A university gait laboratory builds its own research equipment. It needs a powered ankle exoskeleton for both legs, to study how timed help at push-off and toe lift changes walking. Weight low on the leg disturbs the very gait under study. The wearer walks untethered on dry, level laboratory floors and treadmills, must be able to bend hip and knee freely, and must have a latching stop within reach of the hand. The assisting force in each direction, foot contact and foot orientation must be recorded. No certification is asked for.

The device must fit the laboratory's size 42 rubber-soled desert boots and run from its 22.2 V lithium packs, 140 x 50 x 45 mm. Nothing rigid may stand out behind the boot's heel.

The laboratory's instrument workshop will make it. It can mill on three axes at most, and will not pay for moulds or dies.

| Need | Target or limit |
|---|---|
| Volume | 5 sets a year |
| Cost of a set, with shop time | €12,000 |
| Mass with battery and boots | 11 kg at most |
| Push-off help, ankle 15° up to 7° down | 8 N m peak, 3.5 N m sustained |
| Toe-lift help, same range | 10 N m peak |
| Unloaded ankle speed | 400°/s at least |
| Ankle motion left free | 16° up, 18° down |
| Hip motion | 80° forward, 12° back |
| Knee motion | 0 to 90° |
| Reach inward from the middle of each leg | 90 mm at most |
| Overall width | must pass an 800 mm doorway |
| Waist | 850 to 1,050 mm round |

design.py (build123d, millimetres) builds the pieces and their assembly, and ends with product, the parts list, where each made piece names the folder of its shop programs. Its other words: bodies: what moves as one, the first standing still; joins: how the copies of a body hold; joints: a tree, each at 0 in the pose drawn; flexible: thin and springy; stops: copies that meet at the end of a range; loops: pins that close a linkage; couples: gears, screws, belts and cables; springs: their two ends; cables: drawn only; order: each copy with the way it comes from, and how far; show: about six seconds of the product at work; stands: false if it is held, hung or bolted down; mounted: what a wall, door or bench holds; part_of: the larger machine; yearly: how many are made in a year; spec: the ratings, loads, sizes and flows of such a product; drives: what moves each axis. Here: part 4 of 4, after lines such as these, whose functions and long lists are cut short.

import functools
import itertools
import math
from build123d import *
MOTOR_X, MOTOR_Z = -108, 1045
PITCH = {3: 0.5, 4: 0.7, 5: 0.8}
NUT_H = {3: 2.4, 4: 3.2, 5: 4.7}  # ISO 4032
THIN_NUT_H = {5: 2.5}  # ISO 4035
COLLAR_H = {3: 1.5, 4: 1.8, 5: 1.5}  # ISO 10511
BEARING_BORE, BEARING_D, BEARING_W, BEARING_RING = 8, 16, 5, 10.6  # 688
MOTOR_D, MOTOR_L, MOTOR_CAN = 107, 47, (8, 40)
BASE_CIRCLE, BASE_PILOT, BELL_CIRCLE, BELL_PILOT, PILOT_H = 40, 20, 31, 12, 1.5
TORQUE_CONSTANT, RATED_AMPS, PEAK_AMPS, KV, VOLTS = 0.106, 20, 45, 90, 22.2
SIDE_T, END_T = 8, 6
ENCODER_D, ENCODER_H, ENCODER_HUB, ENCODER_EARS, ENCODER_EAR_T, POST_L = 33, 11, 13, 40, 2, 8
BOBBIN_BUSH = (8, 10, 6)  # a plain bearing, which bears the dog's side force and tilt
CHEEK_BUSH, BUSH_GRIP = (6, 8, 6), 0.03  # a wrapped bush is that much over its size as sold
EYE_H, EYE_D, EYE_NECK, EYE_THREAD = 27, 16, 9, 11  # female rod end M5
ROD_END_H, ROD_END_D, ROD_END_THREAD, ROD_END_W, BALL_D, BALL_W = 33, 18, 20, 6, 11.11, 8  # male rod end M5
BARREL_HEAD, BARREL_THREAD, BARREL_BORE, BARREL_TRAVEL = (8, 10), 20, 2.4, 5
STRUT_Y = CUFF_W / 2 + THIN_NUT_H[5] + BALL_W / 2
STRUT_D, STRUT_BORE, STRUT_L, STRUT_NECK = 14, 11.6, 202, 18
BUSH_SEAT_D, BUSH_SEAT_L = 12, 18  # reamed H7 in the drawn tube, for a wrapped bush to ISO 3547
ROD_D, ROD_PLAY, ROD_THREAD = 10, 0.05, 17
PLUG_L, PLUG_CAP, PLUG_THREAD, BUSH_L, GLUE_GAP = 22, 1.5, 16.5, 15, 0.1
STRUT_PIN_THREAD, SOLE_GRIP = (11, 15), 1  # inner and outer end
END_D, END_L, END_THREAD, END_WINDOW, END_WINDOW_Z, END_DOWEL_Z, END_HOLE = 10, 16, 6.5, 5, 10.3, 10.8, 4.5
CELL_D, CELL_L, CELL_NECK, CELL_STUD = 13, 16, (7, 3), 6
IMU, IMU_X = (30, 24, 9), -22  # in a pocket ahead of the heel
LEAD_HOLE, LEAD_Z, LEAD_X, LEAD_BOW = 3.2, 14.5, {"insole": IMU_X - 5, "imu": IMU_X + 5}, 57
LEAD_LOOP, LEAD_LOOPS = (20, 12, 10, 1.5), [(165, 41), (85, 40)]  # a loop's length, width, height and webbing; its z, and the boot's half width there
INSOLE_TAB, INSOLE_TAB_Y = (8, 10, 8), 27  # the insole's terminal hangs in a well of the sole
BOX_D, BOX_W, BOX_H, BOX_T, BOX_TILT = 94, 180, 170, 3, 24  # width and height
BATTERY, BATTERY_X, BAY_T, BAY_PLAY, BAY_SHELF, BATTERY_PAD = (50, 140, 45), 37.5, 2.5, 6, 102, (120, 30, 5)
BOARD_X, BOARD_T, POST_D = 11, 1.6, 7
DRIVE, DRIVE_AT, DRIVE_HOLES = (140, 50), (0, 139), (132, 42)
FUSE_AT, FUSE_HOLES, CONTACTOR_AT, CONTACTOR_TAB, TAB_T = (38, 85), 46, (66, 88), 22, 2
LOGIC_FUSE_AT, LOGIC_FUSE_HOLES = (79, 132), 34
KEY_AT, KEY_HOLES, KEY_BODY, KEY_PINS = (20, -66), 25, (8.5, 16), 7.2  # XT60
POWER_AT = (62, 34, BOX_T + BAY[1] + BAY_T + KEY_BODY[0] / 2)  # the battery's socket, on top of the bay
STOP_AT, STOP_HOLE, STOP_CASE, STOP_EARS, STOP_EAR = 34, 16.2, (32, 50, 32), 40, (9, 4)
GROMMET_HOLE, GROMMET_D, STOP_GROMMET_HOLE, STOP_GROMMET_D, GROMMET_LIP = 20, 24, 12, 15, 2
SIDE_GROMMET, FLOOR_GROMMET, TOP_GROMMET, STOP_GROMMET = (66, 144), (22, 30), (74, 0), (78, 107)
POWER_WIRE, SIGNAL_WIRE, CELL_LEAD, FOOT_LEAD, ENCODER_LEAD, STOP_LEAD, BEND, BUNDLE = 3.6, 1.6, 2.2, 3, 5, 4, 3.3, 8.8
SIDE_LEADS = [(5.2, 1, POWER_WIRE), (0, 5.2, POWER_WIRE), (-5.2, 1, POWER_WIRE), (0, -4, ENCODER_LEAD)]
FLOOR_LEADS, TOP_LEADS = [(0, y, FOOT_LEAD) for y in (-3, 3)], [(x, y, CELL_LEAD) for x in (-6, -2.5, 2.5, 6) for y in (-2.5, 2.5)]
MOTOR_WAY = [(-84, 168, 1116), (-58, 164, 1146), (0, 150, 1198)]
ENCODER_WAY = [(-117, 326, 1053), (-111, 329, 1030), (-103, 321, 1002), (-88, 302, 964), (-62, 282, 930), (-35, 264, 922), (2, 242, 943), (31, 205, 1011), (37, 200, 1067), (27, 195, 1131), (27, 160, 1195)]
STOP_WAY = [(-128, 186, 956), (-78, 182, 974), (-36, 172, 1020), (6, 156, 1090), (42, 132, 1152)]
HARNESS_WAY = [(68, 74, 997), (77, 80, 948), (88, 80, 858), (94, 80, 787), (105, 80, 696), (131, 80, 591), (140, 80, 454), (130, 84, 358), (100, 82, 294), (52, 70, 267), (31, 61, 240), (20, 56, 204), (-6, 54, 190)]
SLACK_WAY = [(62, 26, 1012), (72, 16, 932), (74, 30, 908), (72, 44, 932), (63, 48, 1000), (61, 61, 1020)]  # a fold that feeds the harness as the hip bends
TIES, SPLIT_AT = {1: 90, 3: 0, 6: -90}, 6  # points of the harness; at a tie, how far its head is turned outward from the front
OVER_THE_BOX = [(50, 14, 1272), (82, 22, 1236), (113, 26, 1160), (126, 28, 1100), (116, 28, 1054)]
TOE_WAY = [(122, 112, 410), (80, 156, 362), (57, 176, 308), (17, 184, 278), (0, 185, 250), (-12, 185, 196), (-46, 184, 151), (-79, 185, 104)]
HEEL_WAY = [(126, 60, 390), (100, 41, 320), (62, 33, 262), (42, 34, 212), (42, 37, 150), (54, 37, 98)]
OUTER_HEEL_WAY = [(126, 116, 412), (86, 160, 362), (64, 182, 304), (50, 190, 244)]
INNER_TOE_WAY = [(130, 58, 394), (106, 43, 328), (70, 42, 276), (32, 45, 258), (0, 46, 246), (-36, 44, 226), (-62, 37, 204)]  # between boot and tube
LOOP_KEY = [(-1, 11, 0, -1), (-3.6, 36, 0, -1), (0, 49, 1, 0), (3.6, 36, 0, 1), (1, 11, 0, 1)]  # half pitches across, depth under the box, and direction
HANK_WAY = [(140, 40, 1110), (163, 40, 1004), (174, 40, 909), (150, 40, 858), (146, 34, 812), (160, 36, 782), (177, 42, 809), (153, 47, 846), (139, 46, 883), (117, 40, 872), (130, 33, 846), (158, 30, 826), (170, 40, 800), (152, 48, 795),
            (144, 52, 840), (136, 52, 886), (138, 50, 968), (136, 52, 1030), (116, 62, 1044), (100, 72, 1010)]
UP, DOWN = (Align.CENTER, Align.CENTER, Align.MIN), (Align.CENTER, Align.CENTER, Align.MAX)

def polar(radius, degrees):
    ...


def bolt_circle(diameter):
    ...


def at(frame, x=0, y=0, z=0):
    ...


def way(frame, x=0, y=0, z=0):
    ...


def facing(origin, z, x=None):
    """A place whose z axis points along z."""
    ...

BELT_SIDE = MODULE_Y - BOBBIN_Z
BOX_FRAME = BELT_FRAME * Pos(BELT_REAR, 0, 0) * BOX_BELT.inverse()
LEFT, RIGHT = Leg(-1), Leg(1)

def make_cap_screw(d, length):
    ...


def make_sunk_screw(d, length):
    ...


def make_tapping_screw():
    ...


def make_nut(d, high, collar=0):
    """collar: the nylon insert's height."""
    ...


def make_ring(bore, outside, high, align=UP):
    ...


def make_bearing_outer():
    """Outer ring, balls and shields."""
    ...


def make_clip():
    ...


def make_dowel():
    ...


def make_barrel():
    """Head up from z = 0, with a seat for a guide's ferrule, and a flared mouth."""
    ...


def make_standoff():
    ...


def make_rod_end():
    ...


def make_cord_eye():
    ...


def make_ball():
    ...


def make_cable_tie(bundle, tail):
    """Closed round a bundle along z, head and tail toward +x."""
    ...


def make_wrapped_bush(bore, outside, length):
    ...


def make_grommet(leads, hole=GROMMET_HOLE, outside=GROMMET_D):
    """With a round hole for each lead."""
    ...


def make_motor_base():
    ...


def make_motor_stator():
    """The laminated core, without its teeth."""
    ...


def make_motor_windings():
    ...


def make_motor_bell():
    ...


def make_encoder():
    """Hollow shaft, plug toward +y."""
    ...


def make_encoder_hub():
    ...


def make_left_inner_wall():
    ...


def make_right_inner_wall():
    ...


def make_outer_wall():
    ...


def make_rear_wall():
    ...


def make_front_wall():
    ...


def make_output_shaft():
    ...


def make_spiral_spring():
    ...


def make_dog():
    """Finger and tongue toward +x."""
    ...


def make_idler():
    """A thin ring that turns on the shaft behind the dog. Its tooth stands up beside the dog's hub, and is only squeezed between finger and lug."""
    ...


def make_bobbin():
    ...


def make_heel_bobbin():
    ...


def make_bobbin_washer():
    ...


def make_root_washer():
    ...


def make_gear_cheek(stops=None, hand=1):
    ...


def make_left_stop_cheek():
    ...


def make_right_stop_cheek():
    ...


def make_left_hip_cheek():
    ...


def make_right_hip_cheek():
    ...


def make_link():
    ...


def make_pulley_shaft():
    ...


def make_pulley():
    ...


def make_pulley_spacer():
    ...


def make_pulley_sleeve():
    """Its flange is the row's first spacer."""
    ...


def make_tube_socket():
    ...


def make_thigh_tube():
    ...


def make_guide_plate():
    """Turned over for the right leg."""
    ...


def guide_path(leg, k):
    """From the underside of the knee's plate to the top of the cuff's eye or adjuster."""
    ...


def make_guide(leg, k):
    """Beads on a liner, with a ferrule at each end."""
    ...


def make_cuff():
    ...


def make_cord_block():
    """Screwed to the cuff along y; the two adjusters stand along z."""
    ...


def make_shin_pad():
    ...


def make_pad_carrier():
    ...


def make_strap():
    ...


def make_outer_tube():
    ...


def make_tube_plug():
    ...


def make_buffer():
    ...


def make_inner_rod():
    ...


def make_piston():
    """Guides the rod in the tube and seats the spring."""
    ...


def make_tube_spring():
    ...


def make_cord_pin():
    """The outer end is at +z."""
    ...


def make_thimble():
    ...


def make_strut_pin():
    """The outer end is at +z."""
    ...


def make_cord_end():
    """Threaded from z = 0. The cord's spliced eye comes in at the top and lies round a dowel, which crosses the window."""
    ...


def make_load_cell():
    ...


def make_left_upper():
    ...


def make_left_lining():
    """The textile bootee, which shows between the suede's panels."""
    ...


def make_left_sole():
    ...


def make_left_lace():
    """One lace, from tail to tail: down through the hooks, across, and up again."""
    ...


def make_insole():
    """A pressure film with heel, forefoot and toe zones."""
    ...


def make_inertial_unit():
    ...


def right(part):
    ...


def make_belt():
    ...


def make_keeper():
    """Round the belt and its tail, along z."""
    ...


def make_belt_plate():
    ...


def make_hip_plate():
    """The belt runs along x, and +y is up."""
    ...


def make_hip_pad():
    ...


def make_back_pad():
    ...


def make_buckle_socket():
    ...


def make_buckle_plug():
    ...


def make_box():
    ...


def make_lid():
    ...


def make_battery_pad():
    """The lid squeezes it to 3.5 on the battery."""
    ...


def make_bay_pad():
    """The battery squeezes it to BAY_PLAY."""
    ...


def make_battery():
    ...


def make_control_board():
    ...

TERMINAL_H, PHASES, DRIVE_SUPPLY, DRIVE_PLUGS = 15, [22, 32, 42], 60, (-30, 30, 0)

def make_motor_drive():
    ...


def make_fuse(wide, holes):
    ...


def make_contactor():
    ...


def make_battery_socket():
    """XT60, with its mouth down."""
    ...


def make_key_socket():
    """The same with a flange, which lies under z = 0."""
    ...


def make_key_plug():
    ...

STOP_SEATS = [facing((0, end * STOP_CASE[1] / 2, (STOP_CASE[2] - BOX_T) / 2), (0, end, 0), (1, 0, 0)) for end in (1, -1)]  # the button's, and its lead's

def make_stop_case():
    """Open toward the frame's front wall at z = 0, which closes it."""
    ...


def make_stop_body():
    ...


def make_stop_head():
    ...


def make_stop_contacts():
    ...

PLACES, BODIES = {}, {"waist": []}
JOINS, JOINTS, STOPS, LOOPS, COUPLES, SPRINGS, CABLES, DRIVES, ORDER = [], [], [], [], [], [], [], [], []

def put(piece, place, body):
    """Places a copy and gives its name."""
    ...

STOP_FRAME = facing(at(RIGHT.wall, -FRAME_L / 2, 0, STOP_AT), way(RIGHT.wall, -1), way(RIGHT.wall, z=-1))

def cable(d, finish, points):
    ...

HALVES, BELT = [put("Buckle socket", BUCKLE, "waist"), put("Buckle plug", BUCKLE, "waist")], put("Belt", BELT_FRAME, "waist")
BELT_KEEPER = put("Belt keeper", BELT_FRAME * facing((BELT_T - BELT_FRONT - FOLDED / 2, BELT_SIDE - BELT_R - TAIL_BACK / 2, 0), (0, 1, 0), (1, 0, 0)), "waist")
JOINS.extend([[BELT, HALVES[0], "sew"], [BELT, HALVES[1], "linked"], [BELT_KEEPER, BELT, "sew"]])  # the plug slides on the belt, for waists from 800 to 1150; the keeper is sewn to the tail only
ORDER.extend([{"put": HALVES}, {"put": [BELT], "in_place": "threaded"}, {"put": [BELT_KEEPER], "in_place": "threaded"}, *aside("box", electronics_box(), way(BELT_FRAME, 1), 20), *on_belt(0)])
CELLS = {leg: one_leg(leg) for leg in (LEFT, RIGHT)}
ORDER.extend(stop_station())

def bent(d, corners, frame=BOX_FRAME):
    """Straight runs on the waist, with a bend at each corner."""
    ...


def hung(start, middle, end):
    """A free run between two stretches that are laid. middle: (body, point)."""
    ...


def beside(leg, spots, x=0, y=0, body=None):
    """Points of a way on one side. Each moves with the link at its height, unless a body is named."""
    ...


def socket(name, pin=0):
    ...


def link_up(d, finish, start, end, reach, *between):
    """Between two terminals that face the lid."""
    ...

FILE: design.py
def wire_box():
    red, black, terminal, tabs = "red rubber", "black rubber", BOARD_X + TERMINAL_H, BOARD_X + 35
    fuse = [(terminal, FUSE_AT[0], FUSE_AT[1] + end * 13) for end in (-1, 1)]
    contact, coil = [(tabs, CONTACTOR_AT[0], CONTACTOR_AT[1] + end * 8) for end in (-1, 1)], [(tabs, CONTACTOR_AT[0] + end * 8, CONTACTOR_AT[1]) for end in (-1, 1)]
    plus, minus = [(terminal, DRIVE_AT[0] + DRIVE_SUPPLY + 3, DRIVE_AT[1] + end * 5) for end in (-1, 1)]
    x, y, z = POWER_AT
    for finish, pin, lift in ((red, KEY_PINS / 2, 0), (black, -KEY_PINS / 2, 5)):
        cable(POWER_WIRE, finish, bent(POWER_WIRE, [(x - 6 - lift, 62 + lift, BOX_T + BATTERY[2]), (x - 6 - lift, 62 + lift, z + 9 + lift), (x + 25, 62 + lift, z + 9 + lift), (x + 25, y + pin, z), (x + 11, y + pin, z)]))
    cable(POWER_WIRE, red, hung([("waist", at(BOX_FRAME, x - 13, y + KEY_PINS / 2, z), way(BOX_FRAME, -1))], [], [("waist", at(BOX_FRAME, *fuse[0]), way(BOX_FRAME, -1))]))
    cable(POWER_WIRE, black, bent(POWER_WIRE, [(x - 13, y - KEY_PINS / 2, z), (x - 27, y - KEY_PINS / 2, z), (x - 27, y - KEY_PINS / 2, 104), (50, *minus[1:]), minus]))
    link_up(POWER_WIRE, red, fuse[1], contact[0], 62)
    link_up(POWER_WIRE, red, contact[1], plus, 60)
    key = [(KEY_AT[0], KEY_AT[1] + end * KEY_PINS / 2) for end in (-1, 1)]
    logic = [(terminal, LOGIC_FUSE_AT[0], LOGIC_FUSE_AT[1] + end * 8) for end in (-1, 1)]
    link_up(POWER_WIRE, red, fuse[1], logic[0], 50)
    cable(SIGNAL_WIRE, red, bent(SIGNAL_WIRE, [logic[1], (42, *logic[1][1:]), (42, logic[1][1] - 4, 112), (42, key[0][1], 66), (key[0][0] + 8, key[0][1], 58), (*key[0], 26), (*key[0], 13)]))
    cable(SIGNAL_WIRE, red, bent(SIGNAL_WIRE, [socket("supply", -1), (38, *socket("supply", -1)[1:]), (38, key[1][1] + 4, 66), (key[1][0] + 8, key[1][1], 56), (*key[1], 26), (*key[1], 13)]))
    link_up(SIGNAL_WIRE, black, socket("supply", 1), minus, 38)
    cable(POWER_WIRE, red, [("waist", at(BOX_FRAME, KEY_AT[0], KEY_AT[1] + n * KEY_PINS / 2, -deep), way(BOX_FRAME, 0, u, v)) for n, deep, u, v in LOOP_KEY])
    link_up(SIGNAL_WIRE, "yellow rubber", socket("coil", -2), coil[0], 55)
    link_up(SIGNAL_WIRE, black, socket("coil"), coil[1], 70)
    link_up(SIGNAL_WIRE, red, socket("coil", 2), plus, 44)
    inlet, down = STOP_FRAME * STOP_SEATS[1], way(STOP_FRAME, y=-1)
    inside = bent(STOP_LEAD, [socket("stop"), (STOP_GROMMET[0], *socket("stop")[1:]), (STOP_GROMMET[0], BOX_W / 2 + 6, STOP_GROMMET[1])])
    cable(STOP_LEAD, black, hung(inside, beside(RIGHT, STOP_WAY[::-1], body="waist"), [("waist", at(inlet, z=z), -down) for z in (6, 28 - STOP_CASE[1])]))
    link_up(CELL_LEAD, "grey rubber", socket("drive"), (BOARD_X + 9, DRIVE_AT[0] + DRIVE_PLUGS[2], DRIVE_AT[1] - 20), 32)


def wire_leg(leg):
    """Gives the step for the harness's ties."""
    side, black, (gx, gz) = leg.side, "black rubber", SIDE_GROMMET
    outside = side * (BOX_W / 2 + 6)
    for k, y in enumerate(PHASES):
        hole = Vector(SIDE_LEADS[k][:2])
        inside = bent(POWER_WIRE, [(BOARD_X + TERMINAL_H, side * y, DRIVE_AT[1] + 18), (gx + hole.X, side * y, DRIVE_AT[1] + 18), (gx + hole.X, side * 72, gz + hole.Y), (gx + hole.X, outside, gz + hole.Y)])
        out = polar(1, 70 + 5 * (1 - k))
        root = Vector(MOTOR_X + out.X * (MOTOR_D / 2 - 8), side * (BELT_SIDE + SIDE_T + 4), MOTOR_Z + out.Y * (MOTOR_D / 2 - 8))
        cable(POWER_WIRE, black, hung(inside, beside(leg, MOTOR_WAY[::-1], 5 * (k - 1)), [("waist", root, (-out.X, 0, -out.Y))]))
    plug, encoder = (DRIVE_AT[0] + DRIVE_PLUGS[side > 0], DRIVE_AT[1] - 20), PLACES["Encoder"][side > 0]
    inside = bent(ENCODER_LEAD, [(BOARD_X + 9, *plug), (gx - 8, *plug), (gx, side * 68, gz + SIDE_LEADS[3][1]), (gx, outside, gz + SIDE_LEADS[3][1])])
    cable(ENCODER_LEAD, black, hung(inside, beside(leg, ENCODER_WAY[::-1], body="waist"), [("waist", at(encoder, 0, ENCODER_D / 2 + 1.5, ENCODER_H - 3.5), way(encoder, z=-1))]))

    on_boot = lambda x, inward, z, along: (f"{leg.name} foot", at(leg.foot, x, -side * inward, z), along)
    for name, x, end in (("insole", -1, INSOLE_TAB_Y + INSOLE_TAB[1] / 2), ("imu", 1, IMU[1] / 2)):
        turn = BEND * FOOT_LEAD
        tail = [on_boot(IMU_X + x * 1.6, y + FOOT_LEAD * 0.8, z + rise, (0, 0, -1)) for z, y in LEAD_LOOPS for rise in (LEAD_LOOP[2] / 2, -LEAD_LOOP[2] / 2)]
        tail += [on_boot(LEAD_X[name], LEAD_BOW, LEAD_Z + turn, (0, 0, -1)), *[on_boot(LEAD_X[name], y, LEAD_Z, (0, side, 0)) for y in (LEAD_BOW - turn, end)]]
        start, hole = socket(f"{leg.name} {name}"), (FLOOR_GROMMET[0], side * (FLOOR_GROMMET[1] + FLOOR_LEADS[x < 0][1]))
        inside = bent(FOOT_LEAD, [start, (29, *start[1:]), (29, start[1], 44), (*hole, 14), (*hole, -8)])
        cable(FOOT_LEAD, black, hung(inside, beside(leg, SLACK_WAY, x * 1.6, body="waist") + beside(leg, HARNESS_WAY, x * 1.6, -1.2), tail))
    for name, cell, k, free, x, row in (("toe", CELLS[leg][0], 1, TOE_WAY, -1.2, 0), ("heel", CELLS[leg][1], 2, HEEL_WAY, 1.2, 0),
                                        ("outer heel", CELLS[leg][2], 3, OUTER_HEEL_WAY, 1.2, 2.3), ("inner toe", CELLS[leg][3], 4, INNER_TOE_WAY, -1.2, 2.3)):
        start, hole = socket(f"{leg.name} {name}"), (TOP_GROMMET[0] + math.copysign(TOP_LEADS[-1 if row else -3][0], x), side * TOP_LEADS[-1][1])
        inside = bent(CELL_LEAD, [start, (hole[0], *start[1:]), (*hole, 148), (*hole, BOX_H + 10)])
        spare = beside(leg, OVER_THE_BOX[:2], 3) + beside(leg, HANK_WAY, body="waist") if (side, name) == (-1, "heel") else beside(leg, OVER_THE_BOX, 2 * x, 2 * row) + beside(leg, SLACK_WAY + HARNESS_WAY[:1], 22 + 2 * x, 2 * row, body="waist")
        sleeve = [(f"{leg.name} cord {k}", at(cell, CELL_D / 2 + 3), way(cell, -1))]
        cable(CELL_LEAD, black, hung(inside, spare + beside(leg, HARNESS_WAY[1:SPLIT_AT + 1], x, 1.7 + row) + beside(leg, free), sleeve))
    ties = []
    for n, turn in TIES.items():
        before, here, after = beside(leg, HARNESS_WAY[n - 1:n + 2], 0, 1.2)  # the middle of the six leads
        body, point, along = hung([before], [here], [after])[1]
        ties.append(put("Harness tie", facing(point, along, Vector(0, 1, 0).cross(along)) * Rot(0, 0, side * turn), body))
    return {"put": ties, "in_place": "tied"}


wire_box()
ORDER.extend([wire_leg(leg) for leg in CELLS])


def copies(piece, part):
    return [place * part for place in PLACES[piece]]


if __name__ == "__main__":
    assembly = Compound(children=[
        *copies("Belt", make_belt()),  # Belt
        *copies("Belt keeper", make_keeper()),  # Belt keeper
        *copies("Buckle socket", make_buckle_socket()),  # Buckle socket
        *copies("Buckle plug", make_buckle_plug()),  # Buckle plug
        *copies("Belt plate", make_belt_plate()),  # Belt plate
        *copies("Back pad", make_back_pad()),  # Back pad
        *copies("Hip plate", make_hip_plate()),  # Hip plate
        *copies("Hip pad", make_hip_pad()),  # Hip pad
        *copies("Box", make_box()),  # Box
        *copies("Lid", make_lid()),  # Lid
        *copies("Battery pad", make_battery_pad()),  # Battery pad
        *copies("Bay pad", make_bay_pad()),  # Bay pad
        *copies("Battery", make_battery()),  # Battery
        *copies("Control board", make_control_board()),  # Control board
        *copies("Motor drive", make_motor_drive()),  # Motor drive
        *copies("Fuse holder", make_fuse(16, FUSE_HOLES)),  # Fuse holder
        *copies("Logic fuse holder", make_fuse(12, LOGIC_FUSE_HOLES)),  # Logic fuse holder

        *copies("Contactor", make_contactor()),  # Contactor
        *copies("Battery socket", make_battery_socket()),  # Battery socket
        *copies("Key socket", make_key_socket()),  # Key socket
        *copies("Power plug", make_key_plug()),  # Power plug
        *copies("Stop case", make_stop_case()),  # Stop case
        *copies("Stop button", make_stop_body()),  # Stop button
        *copies("Stop button head", make_stop_head()),  # Stop button head
        *copies("Stop button nut", make_ring(16, 20, 4)),  # Stop button nut
        *copies("Stop button contacts", make_stop_contacts()),  # Stop button contacts
        *copies("Side grommet", make_grommet(SIDE_LEADS)),  # Side grommet
        *copies("Floor grommet", make_grommet(FLOOR_LEADS)),  # Floor grommet
        *copies("Top grommet", make_grommet(TOP_LEADS)),  # Top grommet
        *copies("Stop grommet", make_grommet([(0, 0, STOP_LEAD)], STOP_GROMMET_HOLE, STOP_GROMMET_D)),  # Stop grommet
        *copies("Left inner wall", make_left_inner_wall()),  # Left inner wall
        *copies("Right inner wall", make_right_inner_wall()),  # Right inner wall
        *copies("Outer wall", make_outer_wall()),  # Outer wall
        *copies("Front wall", make_front_wall()),  # Front wall
        *copies("Rear wall", make_rear_wall()),  # Rear wall
        *copies("Motor base", make_motor_base()),  # Motor base
        *copies("Motor core", make_motor_stator()),  # Motor core
        *copies("Motor windings", make_motor_windings()),  # Motor windings
        *copies("Motor bell", make_motor_bell()),  # Motor bell
        *copies("Encoder", make_encoder()),  # Encoder
        *copies("Encoder hub", make_encoder_hub()),  # Encoder hub
        *copies("Encoder post", make_standoff()),  # Encoder post
        *copies("Output shaft", make_output_shaft()),  # Output shaft
        *copies("Bobbin", make_bobbin()),  # Bobbin
        *copies("Heel bobbin", make_heel_bobbin()),  # Heel bobbin
        *copies("Bobbin bush", make_wrapped_bush(*BOBBIN_BUSH)),  # Bobbin bush
        *copies("Dog", make_dog()),  # Dog
        *copies("Idler", make_idler()),  # Idler
        *copies("Bobbin washer", make_bobbin_washer()),  # Bobbin washer
        *copies("Root washer", make_root_washer()),  # Root washer
        *copies("Spiral spring", make_spiral_spring()),  # Spiral spring
        *copies("Bearing outer ring", make_bearing_outer()),  # Bearing outer ring
        *copies("Bearing inner ring", make_ring(BEARING_BORE, BEARING_RING, BEARING_W)),  # Bearing inner ring
        *copies("Left hip cheek", make_left_hip_cheek()),  # Left hip cheek
        *copies("Right hip cheek", make_right_hip_cheek()),  # Right hip cheek
        *copies("Gear cheek", make_gear_cheek()),  # Gear cheek
        *copies("Left stop cheek", make_left_stop_cheek()),  # Left stop cheek
        *copies("Right stop cheek", make_right_stop_cheek()),  # Right stop cheek
        *copies("Cheek bush", make_wrapped_bush(*CHEEK_BUSH)),  # Cheek bush
        *copies("Link", make_link()),  # Link
        *copies("Pulley shaft", make_pulley_shaft()),  # Pulley shaft
        *copies("Pulley", make_pulley()),  # Pulley
        *copies("Pulley spacer", make_pulley_spacer()),  # Pulley spacer
        *copies("Pulley sleeve", make_pulley_sleeve()),  # Pulley sleeve
        *copies("Tube socket", make_tube_socket()),  # Tube socket
        *copies("Thigh tube", make_thigh_tube()),  # Thigh tube
        *copies("Guide plate", make_guide_plate()),  # Guide plate
        *copies("Left guide A", make_guide(LEFT, 0)),  # Left guide A
        *copies("Left guide B", make_guide(LEFT, 1)),  # Left guide B
        *copies("Left guide C", make_guide(LEFT, 2)),  # Left guide C
        *copies("Left guide D", make_guide(LEFT, 3)),  # Left guide D
        *copies("Right guide A", make_guide(RIGHT, 0)),  # Right guide A
        *copies("Right guide B", make_guide(RIGHT, 1)),  # Right guide B
        *copies("Right guide C", make_guide(RIGHT, 2)),  # Right guide C
        *copies("Right guide D", make_guide(RIGHT, 3)),  # Right guide D
        *copies("Cuff", make_cuff()),  # Cuff
        *copies("Pad carrier", make_pad_carrier()),  # Pad carrier
        *copies("Shin pad", make_shin_pad()),  # Shin pad
        *copies("Cuff strap", make_strap()),  # Cuff strap
        *copies("Cord eye", make_cord_eye()),  # Cord eye
        *copies("Cord eye ball", make_ball()),  # Cord eye ball
        *copies("Cord block", make_cord_block()),  # Cord block
        *copies("Barrel adjuster", make_barrel()),  # Barrel adjuster
        *copies("Rod end", make_rod_end()),  # Rod end
        *copies("Rod end ball", make_ball()),  # Rod end ball
        *copies("Outer tube", make_outer_tube()),  # Outer tube
        *copies("Tube plug", make_tube_plug()),  # Tube plug
        *copies("Buffer", make_buffer()),  # Buffer
        *copies("Tube bush", make_wrapped_bush(ROD_D, BUSH_SEAT_D, BUSH_L)),  # Tube bush
        *copies("Inner rod", make_inner_rod()),  # Inner rod
        *copies("Piston", make_piston()),  # Piston
        *copies("Tube spring", make_tube_spring()),  # Tube spring
        *copies("Cord pin", make_cord_pin()),  # Cord pin
        *copies("Thimble", make_thimble()),  # Thimble
        *copies("Clip", make_clip()),  # Clip
        *copies("Strut pin", make_strut_pin()),  # Strut pin
        *copies("Cord end", make_cord_end()),  # Cord end
        *copies("Load cell", make_load_cell()),  # Load cell
        *copies("Left boot sole", make_left_sole()),  # Left boot sole
        *copies("Left boot upper", make_left_upper()),  # Left boot upper
        *copies("Left boot lining", make_left_lining()),  # Left boot lining
        *copies("Left boot lace", make_left_lace()),  # Left boot lace
        *copies("Left insole sensor", make_insole()),  # Left insole sensor
        *copies("Right boot sole", right(make_left_sole())),  # Right boot sole
        *copies("Right boot upper", right(make_left_upper())),  # Right boot upper
        *copies("Right boot lining", right(make_left_lining())),  # Right boot lining
        *copies("Right boot lace", right(make_left_lace())),  # Right boot lace
        *copies("Right insole sensor", right(make_insole())),  # Right insole sensor
        *copies("Inertial unit", make_inertial_unit()),  # Inertial unit
        *copies("Long cable tie", make_cable_tie(STRUT_D, 36)),  # Long cable tie
        *copies("Cell tie", make_cable_tie(END_D, 12)),  # Cell tie
        *copies("Cap screw M3x6", make_cap_screw(3, 6)),  # Cap screw M3x6
        *copies("Cap screw M3x8", make_cap_screw(3, 8)),  # Cap screw M3x8
        *copies("Cap screw M3x10", make_cap_screw(3, 10)),  # Cap screw M3x10
        *copies("Cap screw M3x20", make_cap_screw(3, 20)),  # Cap screw M3x20
        *copies("Cap screw M4x35", make_cap_screw(4, 35)),  # Cap screw M4x35
        *copies("Cap screw M5x16", make_cap_screw(5, 16)),  # Cap screw M5x16
        *copies("Sunk screw M3x10", make_sunk_screw(3, 10)),  # Sunk screw M3x10
        *copies("Sunk screw M3x12", make_sunk_screw(3, 12)),  # Sunk screw M3x12
        *copies("Sunk screw M4x12", make_sunk_screw(4, 12)),  # Sunk screw M4x12
        *copies("Sunk screw M4x14", make_sunk_screw(4, 14)),  # Sunk screw M4x14
        *copies("Sunk screw M5x12", make_sunk_screw(5, 12)),  # Sunk screw M5x12
        *copies("Sunk screw M5x18", make_sunk_screw(5, 18)),  # Sunk screw M5x18
        *copies("Sunk screw M5x22", make_sunk_screw(5, 22)),  # Sunk screw M5x22
        *copies("Tapping screw", make_tapping_screw()),  # Tapping screw
        *copies("Dowel", make_dowel()),  # Dowel
        *copies("Nut M5", make_nut(5, NUT_H[5])),  # Nut M5
        *copies("Thin nut M5", make_nut(5, THIN_NUT_H[5])),  # Thin nut M5
        *copies("Lock nut M3", make_nut(3, NUT_H[3], COLLAR_H[3])),  # Lock nut M3
        *copies("Lock nut M4", make_nut(4, NUT_H[4], COLLAR_H[4])),  # Lock nut M4
        *copies("Lock nut M5", make_nut(5, NUT_H[5], COLLAR_H[5])),  # Lock nut M5
        *copies("Insert M3", make_ring(3, 4, 5, DOWN)),  # Insert M3
        *copies("Insert M4", make_ring(4, 5, 7, DOWN)),  # Insert M4
        *copies("Harness tie", make_cable_tie(BUNDLE, 6)),  # Harness tie
    ])


def thread(d, start, end, male=False, pitch=None):
    return {"male": male, "d": d, "pitch": pitch or PITCH[d], "from": start, "to": end}


def beaded_guide(k):
    liner, cord = ("liner", "forefoot") if LEFT.lane(k)[2] else ("PTFE liner", "heel")
    return f"beaded cord housing 8 mm with {liner} and ferrules, {round(guide_path(LEFT, k).length, -1):.0f} long, {cord}"


def stride(left, right):
    """Swing of the hip's link, of the knee's link, and the ankle's angle, for each leg."""
    return {"move": {f"{leg.name} {joint}": value for leg, values in zip(CELLS, (left, right)) for joint, value in zip(("hip", "knee", "ankle"), values)}, "seconds": 0.75}


HEEL_STRIKE, MID_STANCE, PUSH_OFF, SWING = (13, 3, 8), (3, 3, 2), (-3, -10, -18), (17, -26, 18)

product = {
    "name": "Cable-driven ankle exoskeleton",
    "yearly": 5,
    "part_of": "wearer's legs",
    "pieces": {
        "Belt": {"folder": "belt", "material": "fabric", "finish": "#4a4a44 fabric"},
        "Belt keeper": {"bought": "elastic keeper loop for 30 mm webbing", "material": "fabric", "finish": "#25262b fabric", "grams": 1},
        "Buckle socket": {"bought": "side-release buckle for 30 mm webbing, acetal", "material": "pom", "finish": "black plastic", "grams": 4.2},
        "Buckle plug": {"bought": "side-release buckle for 30 mm webbing, acetal", "material": "pom", "finish": "black plastic", "grams": 3.8},
        "Belt plate": {"folder": "belt_plate", "material": "aluminium 6061-T6", "finish": "aluminium"},
        "Back pad": {"folder": "back_pad", "material": "foam", "finish": "#48494e rubber"},
        "Hip plate": {"folder": "hip_plate", "material": "PA12", "finish": "#2c2d33 plastic"},
        "Hip pad": {"folder": "hip_pad", "material": "foam", "finish": "#48494e rubber"},
        "Box": {"folder": "box", "material": "PA12", "finish": "#3a3b42 plastic"},
        "Lid": {"folder": "lid", "material": "PA12", "finish": "#3a3b42 plastic"},
        "Battery pad": {"folder": "battery_pad", "material": "foam", "finish": "black rubber"},
        "Bay pad": {"folder": "bay_pad", "material": "foam", "finish": "black rubber"},
        "Battery": {"bought": "lithium polymer battery pack 6S 22.2 V 5300 mAh 75C, with protection board and thermistor", "finish": "blue plastic", "material": "lithium polymer", "grams": 720},
        "Control board": {"folder": "control_board", "material": "FR4", "finish": "green plastic"},
        "Motor drive": {"bought": "two-channel field-oriented motor driver board, 12 to 56 V, 60 A a channel", "finish": "#20242c plastic", "material": "FR4", "grams": 110},
        "Fuse holder": {"bought": "MIDI fuse holder with fuse 58 V 40 A", "finish": "black plastic", "material": "pa6", "grams": 25},
        "Logic fuse holder": {"bought": "screw-down holder with mini blade fuse 32 V 2 A", "finish": "black plastic", "material": "pa6", "grams": 8},
        "Contactor": {"bought": "power relay, contacts 70 A, coil 24 V 1.8 W", "finish": "black plastic", "material": "pa6", "grams": 38},
        "Battery socket": {"bought": "XT60 cable socket 60 A", "finish": "yellow plastic", "material": "pa6", "grams": 4},
        "Key socket": {"bought": "XT60 panel socket 60 A", "finish": "yellow plastic", "material": "pa6", "grams": 7},
        "Power plug": {"bought": "XT60 plug 60 A", "finish": "yellow plastic", "material": "pa6", "grams": 4},
        "Stop case": {"folder": "stop_case", "material": "PA12", "finish": "yellow plastic"},
        "Stop button": {"bought": "latching mushroom stop button for a 16 mm hole and a 3 mm panel, 2 NC, 24 V 2 A", "material": "pa6", "finish": "black plastic", "grams": 5, "threads": [thread(16, (0, 0, -9.5), (0, 0, -0.5), True, 1)]},
        "Stop button head": {"bought": "latching mushroom stop button for a 16 mm hole and a 3 mm panel, 2 NC, 24 V 2 A", "material": "pa6", "finish": "red plastic", "grams": 6},
        "Stop button nut": {"bought": "latching mushroom stop button for a 16 mm hole and a 3 mm panel, 2 NC, 24 V 2 A", "material": "pa6", "finish": "grey plastic", "grams": 1.5, "threads": [thread(16, (0, 0, 0), (0, 0, 4), False, 1)]},
        "Stop button contacts": {"bought": "latching mushroom stop button for a 16 mm hole and a 3 mm panel, 2 NC, 24 V 2 A", "material": "pa6", "finish": "grey plastic", "grams": 5},
        "Side grommet": {"bought": "split strain-relief rubber grommet for a 20 mm hole, 3 mm panel, three leads of 3.6 and one of 5", "material": "rubber", "finish": "black rubber", "grams": 3, "flexible": True},
        "Floor grommet": {"bought": "split strain-relief rubber grommet for a 20 mm hole, 3 mm panel, two leads of 3", "material": "rubber", "finish": "black rubber", "grams": 3, "flexible": True},
        "Top grommet": {"bought": "split strain-relief rubber grommet for a 20 mm hole, 3 mm panel, eight leads of 2.2", "material": "rubber", "finish": "black rubber", "grams": 3, "flexible": True},
        "Stop grommet": {"bought": "split strain-relief rubber grommet for a 12 mm hole, 3 mm panel, one lead of 4", "material": "rubber", "finish": "black rubber", "grams": 1.1, "flexible": True},
        "Left inner wall": {"folder": "left_inner_wall", "material": "aluminium 6061-T6", "finish": "aluminium"},
        "Right inner wall": {"folder": "right_inner_wall", "material": "aluminium 6061-T6", "finish": "aluminium"},
        "Outer wall": {"folder": "outer_wall", "material": "aluminium 6061-T6", "finish": "aluminium"},
        "Front wall": {"folder": "front_wall", "material": "aluminium 6061-T6", "finish": "aluminium"},
        "Rear wall": {"folder": "rear_wall", "material": "aluminium 6061-T6", "finish": "aluminium"},
        "Motor base": {"bought": "flat brushless outrunner motor 107 x 47, 90 KV, 36 slots, 50 A", "material": "aluminium 7075", "finish": "black anodised", "grams": 130, "threads": [thread(4, (x, y, 0), (x, y, MOTOR_CAN[0] - 1)) for x, y in bolt_circle(BASE_CIRCLE)]},
        "Motor core": {"bought": "flat brushless outrunner motor 107 x 47, 90 KV, 36 slots, 50 A", "material": "silicon steel", "finish": "#4d5a50 paint", "grams": 160},
        "Motor windings": {"bought": "flat brushless outrunner motor 107 x 47, 90 KV, 36 slots, 50 A", "material": "copper on silicon steel", "finish": "copper", "grams": 260},
        "Motor bell": {"bought": "flat brushless outrunner motor 107 x 47, 90 KV, 36 slots, 50 A", "material": "aluminium and steel", "finish": "black anodised", "grams": 240, "threads": [thread(3, (x, y, MOTOR_L), (x, y, MOTOR_L - 7)) for x, y in bolt_circle(BELL_CIRCLE)]},
        "Encoder": {"bought": "hollow-shaft incremental encoder, 2048 counts and index, bore 8, 5 V", "material": "aluminium", "finish": "#c9cacc paint", "grams": 20},
        "Encoder hub": {"bought": "hollow-shaft incremental encoder, 2048 counts and index, bore 8, 5 V", "material": "pom", "finish": "#1d2a24 plastic", "grams": 2},
        "Encoder post": {"bought": "male-female hexagon standoff M3 x 8 + 6, 5.5 across flats, brass", "material": "brass", "finish": "nickel", "grams": 1.8, "threads": [thread(3, (0, 0, -0.75), (0, 0, -6), True), thread(3, (0, 0, POST_L), (0, 0, POST_L - 6))]},
        "Output shaft": {"folder": "output_shaft", "material": "alloy steel 42CrMo4", "finish": "nickel"},
        "Bobbin": {"folder": "bobbin", "material": "aluminium 7075-T6", "finish": "aluminium"},
        "Heel bobbin": {"folder": "heel_bobbin", "material": "aluminium 7075-T6", "finish": "aluminium"},
        "Bobbin bush": {"bought": "wrapped composite bush 8 x 10 x 6", "material": "mild steel strip with sintered bronze and PTFE lining", "finish": "tin-plated steel", "grams": 1.25},
        "Dog": {"folder": "dog", "material": "alloy steel 42CrMo4", "finish": "blackened steel"},
        "Idler": {"folder": "idler", "material": "alloy steel 42CrMo4", "finish": "blackened steel"},
        "Bobbin washer": {"folder": "bobbin_washer", "material": "acetal (POM)", "finish": "white plastic"},
        "Root washer": {"folder": "root_washer", "material": "acetal (POM)", "finish": "white plastic"},
        "Spiral spring": {"folder": "spiral_spring", "material": "spring steel", "finish": "blackened steel", "flexible": True},
        "Bearing outer ring": {"bought": "BEARING 688"},
        "Bearing inner ring": {"bought": "BEARING 688"},
        "Left hip cheek": {"folder": "left_hip_cheek", "material": "aluminium 7075-T6", "finish": "black anodised"},
        "Right hip cheek": {"folder": "right_hip_cheek", "material": "aluminium 7075-T6", "finish": "black anodised"},
        "Gear cheek": {"folder": "gear_cheek", "material": "aluminium 7075-T6", "finish": "black anodised"},
        "Left stop cheek": {"folder": "left_stop_cheek", "material": "aluminium 7075-T6", "finish": "black anodised"},
        "Right stop cheek": {"folder": "right_stop_cheek", "material": "aluminium 7075-T6", "finish": "black anodised"},
        "Cheek bush": {"bought": "wrapped composite bush 6 x 8 x 6", "material": "mild steel strip with sintered bronze and PTFE lining", "finish": "tin-plated steel", "grams": 0.95},
        "Link": {"folder": "link", "material": "aluminium 6061-T6", "finish": "aluminium"},
        "Pulley shaft": {"folder": "pulley_shaft", "material": "stainless steel 420", "finish": "stainless steel"},
        "Pulley": {"folder": "pulley", "material": "aluminium 6061-T6", "finish": "aluminium"},
        "Pulley spacer": {"folder": "pulley_spacer", "material": "aluminium 6061-T6", "finish": "aluminium"},
        "Pulley sleeve": {"folder": "pulley_sleeve", "material": "aluminium 6061-T6", "finish": "aluminium"},
        "Tube socket": {"folder": "tube_socket", "material": "aluminium 6061-T6", "finish": "aluminium"},
        "Thigh tube": {"bought": "roll-wrapped carbon fibre tube 36 x 34 x 300, ground to h9", "material": "carbon fibre", "finish": "#2b2a2c plastic", "grams": 51},
        "Guide plate": {"folder": "guide_plate", "material": "aluminium 6061-T6", "finish": "aluminium"},
        "Left guide A": {"bought": beaded_guide(0), "material": "pa6", "finish": "white plastic", "flexible": True},
        "Left guide B": {"bought": beaded_guide(1), "material": "pa6", "finish": "white plastic", "flexible": True},
        "Left guide C": {"bought": beaded_guide(2), "material": "pa6", "finish": "white plastic", "flexible": True},
        "Left guide D": {"bought": beaded_guide(3), "material": "pa6", "finish": "white plastic", "flexible": True},
        "Right guide A": {"bought": beaded_guide(0), "material": "pa6", "finish": "white plastic", "flexible": True},
        "Right guide B": {"bought": beaded_guide(1), "material": "pa6", "finish": "white plastic", "flexible": True},
        "Right guide C": {"bought": beaded_guide(2), "material": "pa6", "finish": "white plastic", "flexible": True},
        "Right guide D": {"bought": beaded_guide(3), "material": "pa6", "finish": "white plastic", "flexible": True},
        "Cuff": {"folder": "cuff", "material": "aluminium 6061-T6", "finish": "aluminium"},
        "Pad carrier": {"folder": "pad_carrier", "material": "PA12", "finish": "#2c2d33 plastic"},
        "Shin pad": {"folder": "shin_pad", "material": "foam", "finish": "#48494e rubber"},
        "Cuff strap": {"folder": "cuff_strap", "material": "fabric", "finish": "#25262b fabric"},
        "Cord eye": {"bought": "female rod end M5, right-hand, bore 5, 5.3 kN", "material": "zinc steel", "finish": "zinc steel", "grams": 12.2, "threads": [thread(5, (0, 0, -EYE_H), (0, 0, EYE_THREAD - EYE_H))]},
        "Cord eye ball": {"bought": "female rod end M5, right-hand, bore 5, 5.3 kN", "material": "bearing steel", "finish": "chrome", "grams": 3.8},
        "Cord block": {"folder": "cord_block", "material": "aluminium 6061-T6", "finish": "aluminium"},
        "Barrel adjuster": {"bought": "cable barrel adjuster M5 x 20 for a 5 mm ferrule, nickel-plated brass", "material": "brass", "finish": "nickel", "grams": 5.3, "threads": [thread(5, (0, 0, -BARREL_THREAD), (0, 0, -1), True)]},
        "Rod end": {"bought": "rod end M5, male, right-hand, bore 5, 4.2 kN", "material": "zinc steel", "finish": "zinc steel", "grams": 9.2, "threads": [thread(5, (0, 0, -ROD_END_H), (0, 0, ROD_END_THREAD - ROD_END_H), True)]},
        "Rod end ball": {"bought": "rod end M5, male, right-hand, bore 5, 4.2 kN", "material": "bearing steel", "finish": "chrome", "grams": 3.8},
        "Outer tube": {"folder": "outer_tube", "material": "aluminium 6061-T6", "finish": "aluminium"},
        "Tube plug": {"folder": "tube_plug", "material": "aluminium 6061-T6", "finish": "aluminium"},
        "Buffer": {"bought": "polyurethane buffer 8 x 12, 90 Shore A", "material": "polyurethane rubber", "finish": "#b5482a rubber", "grams": 0.7},
        "Tube bush": {"bought": "wrapped composite bush 10 x 12 x 15", "material": "mild steel strip with sintered bronze and PTFE lining", "finish": "tin-plated steel", "grams": 3.89},
        "Inner rod": {"folder": "inner_rod", "material": "aluminium 6061-T6", "finish": "aluminium"},
        "Piston": {"folder": "piston", "material": "acetal (POM)", "finish": "white plastic"},
        "Tube spring": {"folder": "tube_spring", "material": "stainless steel 304", "finish": "stainless steel"},
        "Cord pin": {"folder": "cord_pin", "material": "alloy steel 42CrMo4", "finish": "zinc steel"},
        "Thimble": {"folder": "thimble", "material": "phosphor bronze", "finish": "bronze"},
        "Clip": {"bought": "DIN6799 4"},
        "Strut pin": {"folder": "strut_pin", "material": "alloy steel 42CrMo4", "finish": "zinc steel", "threads": [thread(5, (0, 0, s * (STRUT_Y + 1)), (0, 0, s * (STRUT_Y - BALL_W / 2 + length)), True) for s, length in zip((-1, 1), STRUT_PIN_THREAD)]},
        "Cord end": {"folder": "cord_end", "material": "aluminium 7075-T6", "finish": "aluminium", "threads": [thread(4, (0, 0, 0), (0, 0, END_THREAD))]},
        "Load cell": {"bought": "in-line load cell 500 N, studs M4, 350 ohm bridge", "material": "stainless steel", "finish": "stainless steel", "grams": 16, "threads": [thread(4, (0, 0, s * (CELL_L / 2 + CELL_NECK[1])), (0, 0, s * (CELL_L / 2 + CELL_NECK[1] + CELL_STUD)), True) for s in (-1, 1)]},
        "Left boot sole": {"bought": "desert boot size 42, left", "material": "rubber", "finish": "#bfac8a rubber", "grams": 330},
        "Left boot upper": {"bought": "desert boot size 42, left", "material": "leather", "finish": "#d8ceb0 fabric", "grams": 190},
        "Left boot lining": {"bought": "desert boot size 42, left", "material": "fabric", "finish": "#b2b394 fabric", "grams": 70},
        "Left boot lace": {"bought": "desert boot size 42, left", "material": "fabric", "finish": "#efe8d6 fabric", "grams": 6},
        "Left insole sensor": {"bought": "foot pressure insole sensor, three zones, size 42, left", "material": "PET", "finish": "black plastic", "grams": 20, "flexible": True},
        "Right boot sole": {"bought": "desert boot size 42, right", "material": "rubber", "finish": "#bfac8a rubber", "grams": 330},
        "Right boot upper": {"bought": "desert boot size 42, right", "material": "leather", "finish": "#d8ceb0 fabric", "grams": 190},
        "Right boot lining": {"bought": "desert boot size 42, right", "material": "fabric", "finish": "#b2b394 fabric", "grams": 70},
        "Right boot lace": {"bought": "desert boot size 42, right", "material": "fabric", "finish": "#efe8d6 fabric", "grams": 6},
        "Right insole sensor": {"bought": "foot pressure insole sensor, three zones, size 42, right", "material": "PET", "finish": "black plastic", "grams": 20, "flexible": True},
        "Inertial unit": {"bought": "inertial sensor unit, RS485, 5 V", "material": "abs", "finish": "#5c8fc4 plastic", "grams": 12},
        "Long cable tie": {"bought": "cable tie 2.5 x 100, nylon, 80 N", "material": "pa66", "finish": "white plastic", "grams": 0.3, "flexible": True},
        "Cell tie": {"bought": "cable tie 2.5 x 100, nylon, 80 N", "material": "pa66", "finish": "white plastic", "grams": 0.3, "flexible": True},
        "Cap screw M3x6": {"bought": "ISO4762 M3x6"},
        "Cap screw M3x8": {"bought": "ISO4762 M3x8"},
        "Cap screw M3x10": {"bought": "ISO4762 M3x10"},
        "Cap screw M3x20": {"bought": "ISO4762 M3x20"},
        "Cap screw M4x35": {"bought": "ISO4762 M4x35"},
        "Cap screw M5x16": {"bought": "ISO4762 M5x16"},
        "Sunk screw M3x10": {"bought": "ISO10642 M3x10"},
        "Sunk screw M3x12": {"bought": "ISO10642 M3x12"},
        "Sunk screw M4x12": {"bought": "ISO10642 M4x12"},
        "Sunk screw M4x14": {"bought": "ISO10642 M4x14"},
        "Sunk screw M5x12": {"bought": "ISO10642 M5x12"},
        "Sunk screw M5x18": {"bought": "ISO10642 M5x18"},
        "Sunk screw M5x22": {"bought": "ISO10642 M5x22"},
        "Tapping screw": {"bought": "TAPPING 2.9x9.5"},
        "Dowel": {"bought": "ISO2338 3x10"},
        "Nut M5": {"bought": "ISO4032 M5"},
        "Thin nut M5": {"bought": "ISO4035 M5"},
        "Lock nut M3": {"bought": "ISO10511 M3"},
        "Lock nut M4": {"bought": "ISO10511 M4"},
        "Lock nut M5": {"bought": "ISO7040 M5"},
        "Insert M3": {"bought": "INSERT M3x5"},
        "Insert M4": {"bought": "INSERT M4x7"},
        "Harness tie": {"bought": "cable tie 2.5 x 100, nylon, 80 N", "material": "pa66", "finish": "white plastic", "grams": 0.3, "flexible": True},
    },
    "bodies": BODIES, "joins": JOINS, "joints": JOINTS, "stops": STOPS, "loops": LOOPS, "couples": COUPLES, "springs": SPRINGS, "drives": DRIVES, "cables": CABLES, "order": ORDER,
    "stands": False, "mounted": [BELT],  # it is worn: the wearer carries it by belt, cuffs and boots
    "show": [stride(*pair) for pair in ((HEEL_STRIKE, PUSH_OFF), (MID_STANCE, SWING), (PUSH_OFF, HEEL_STRIKE), (SWING, MID_STANCE)) * 2],
    "spec": {"grams": 8000, "volts": VOLTS},
}
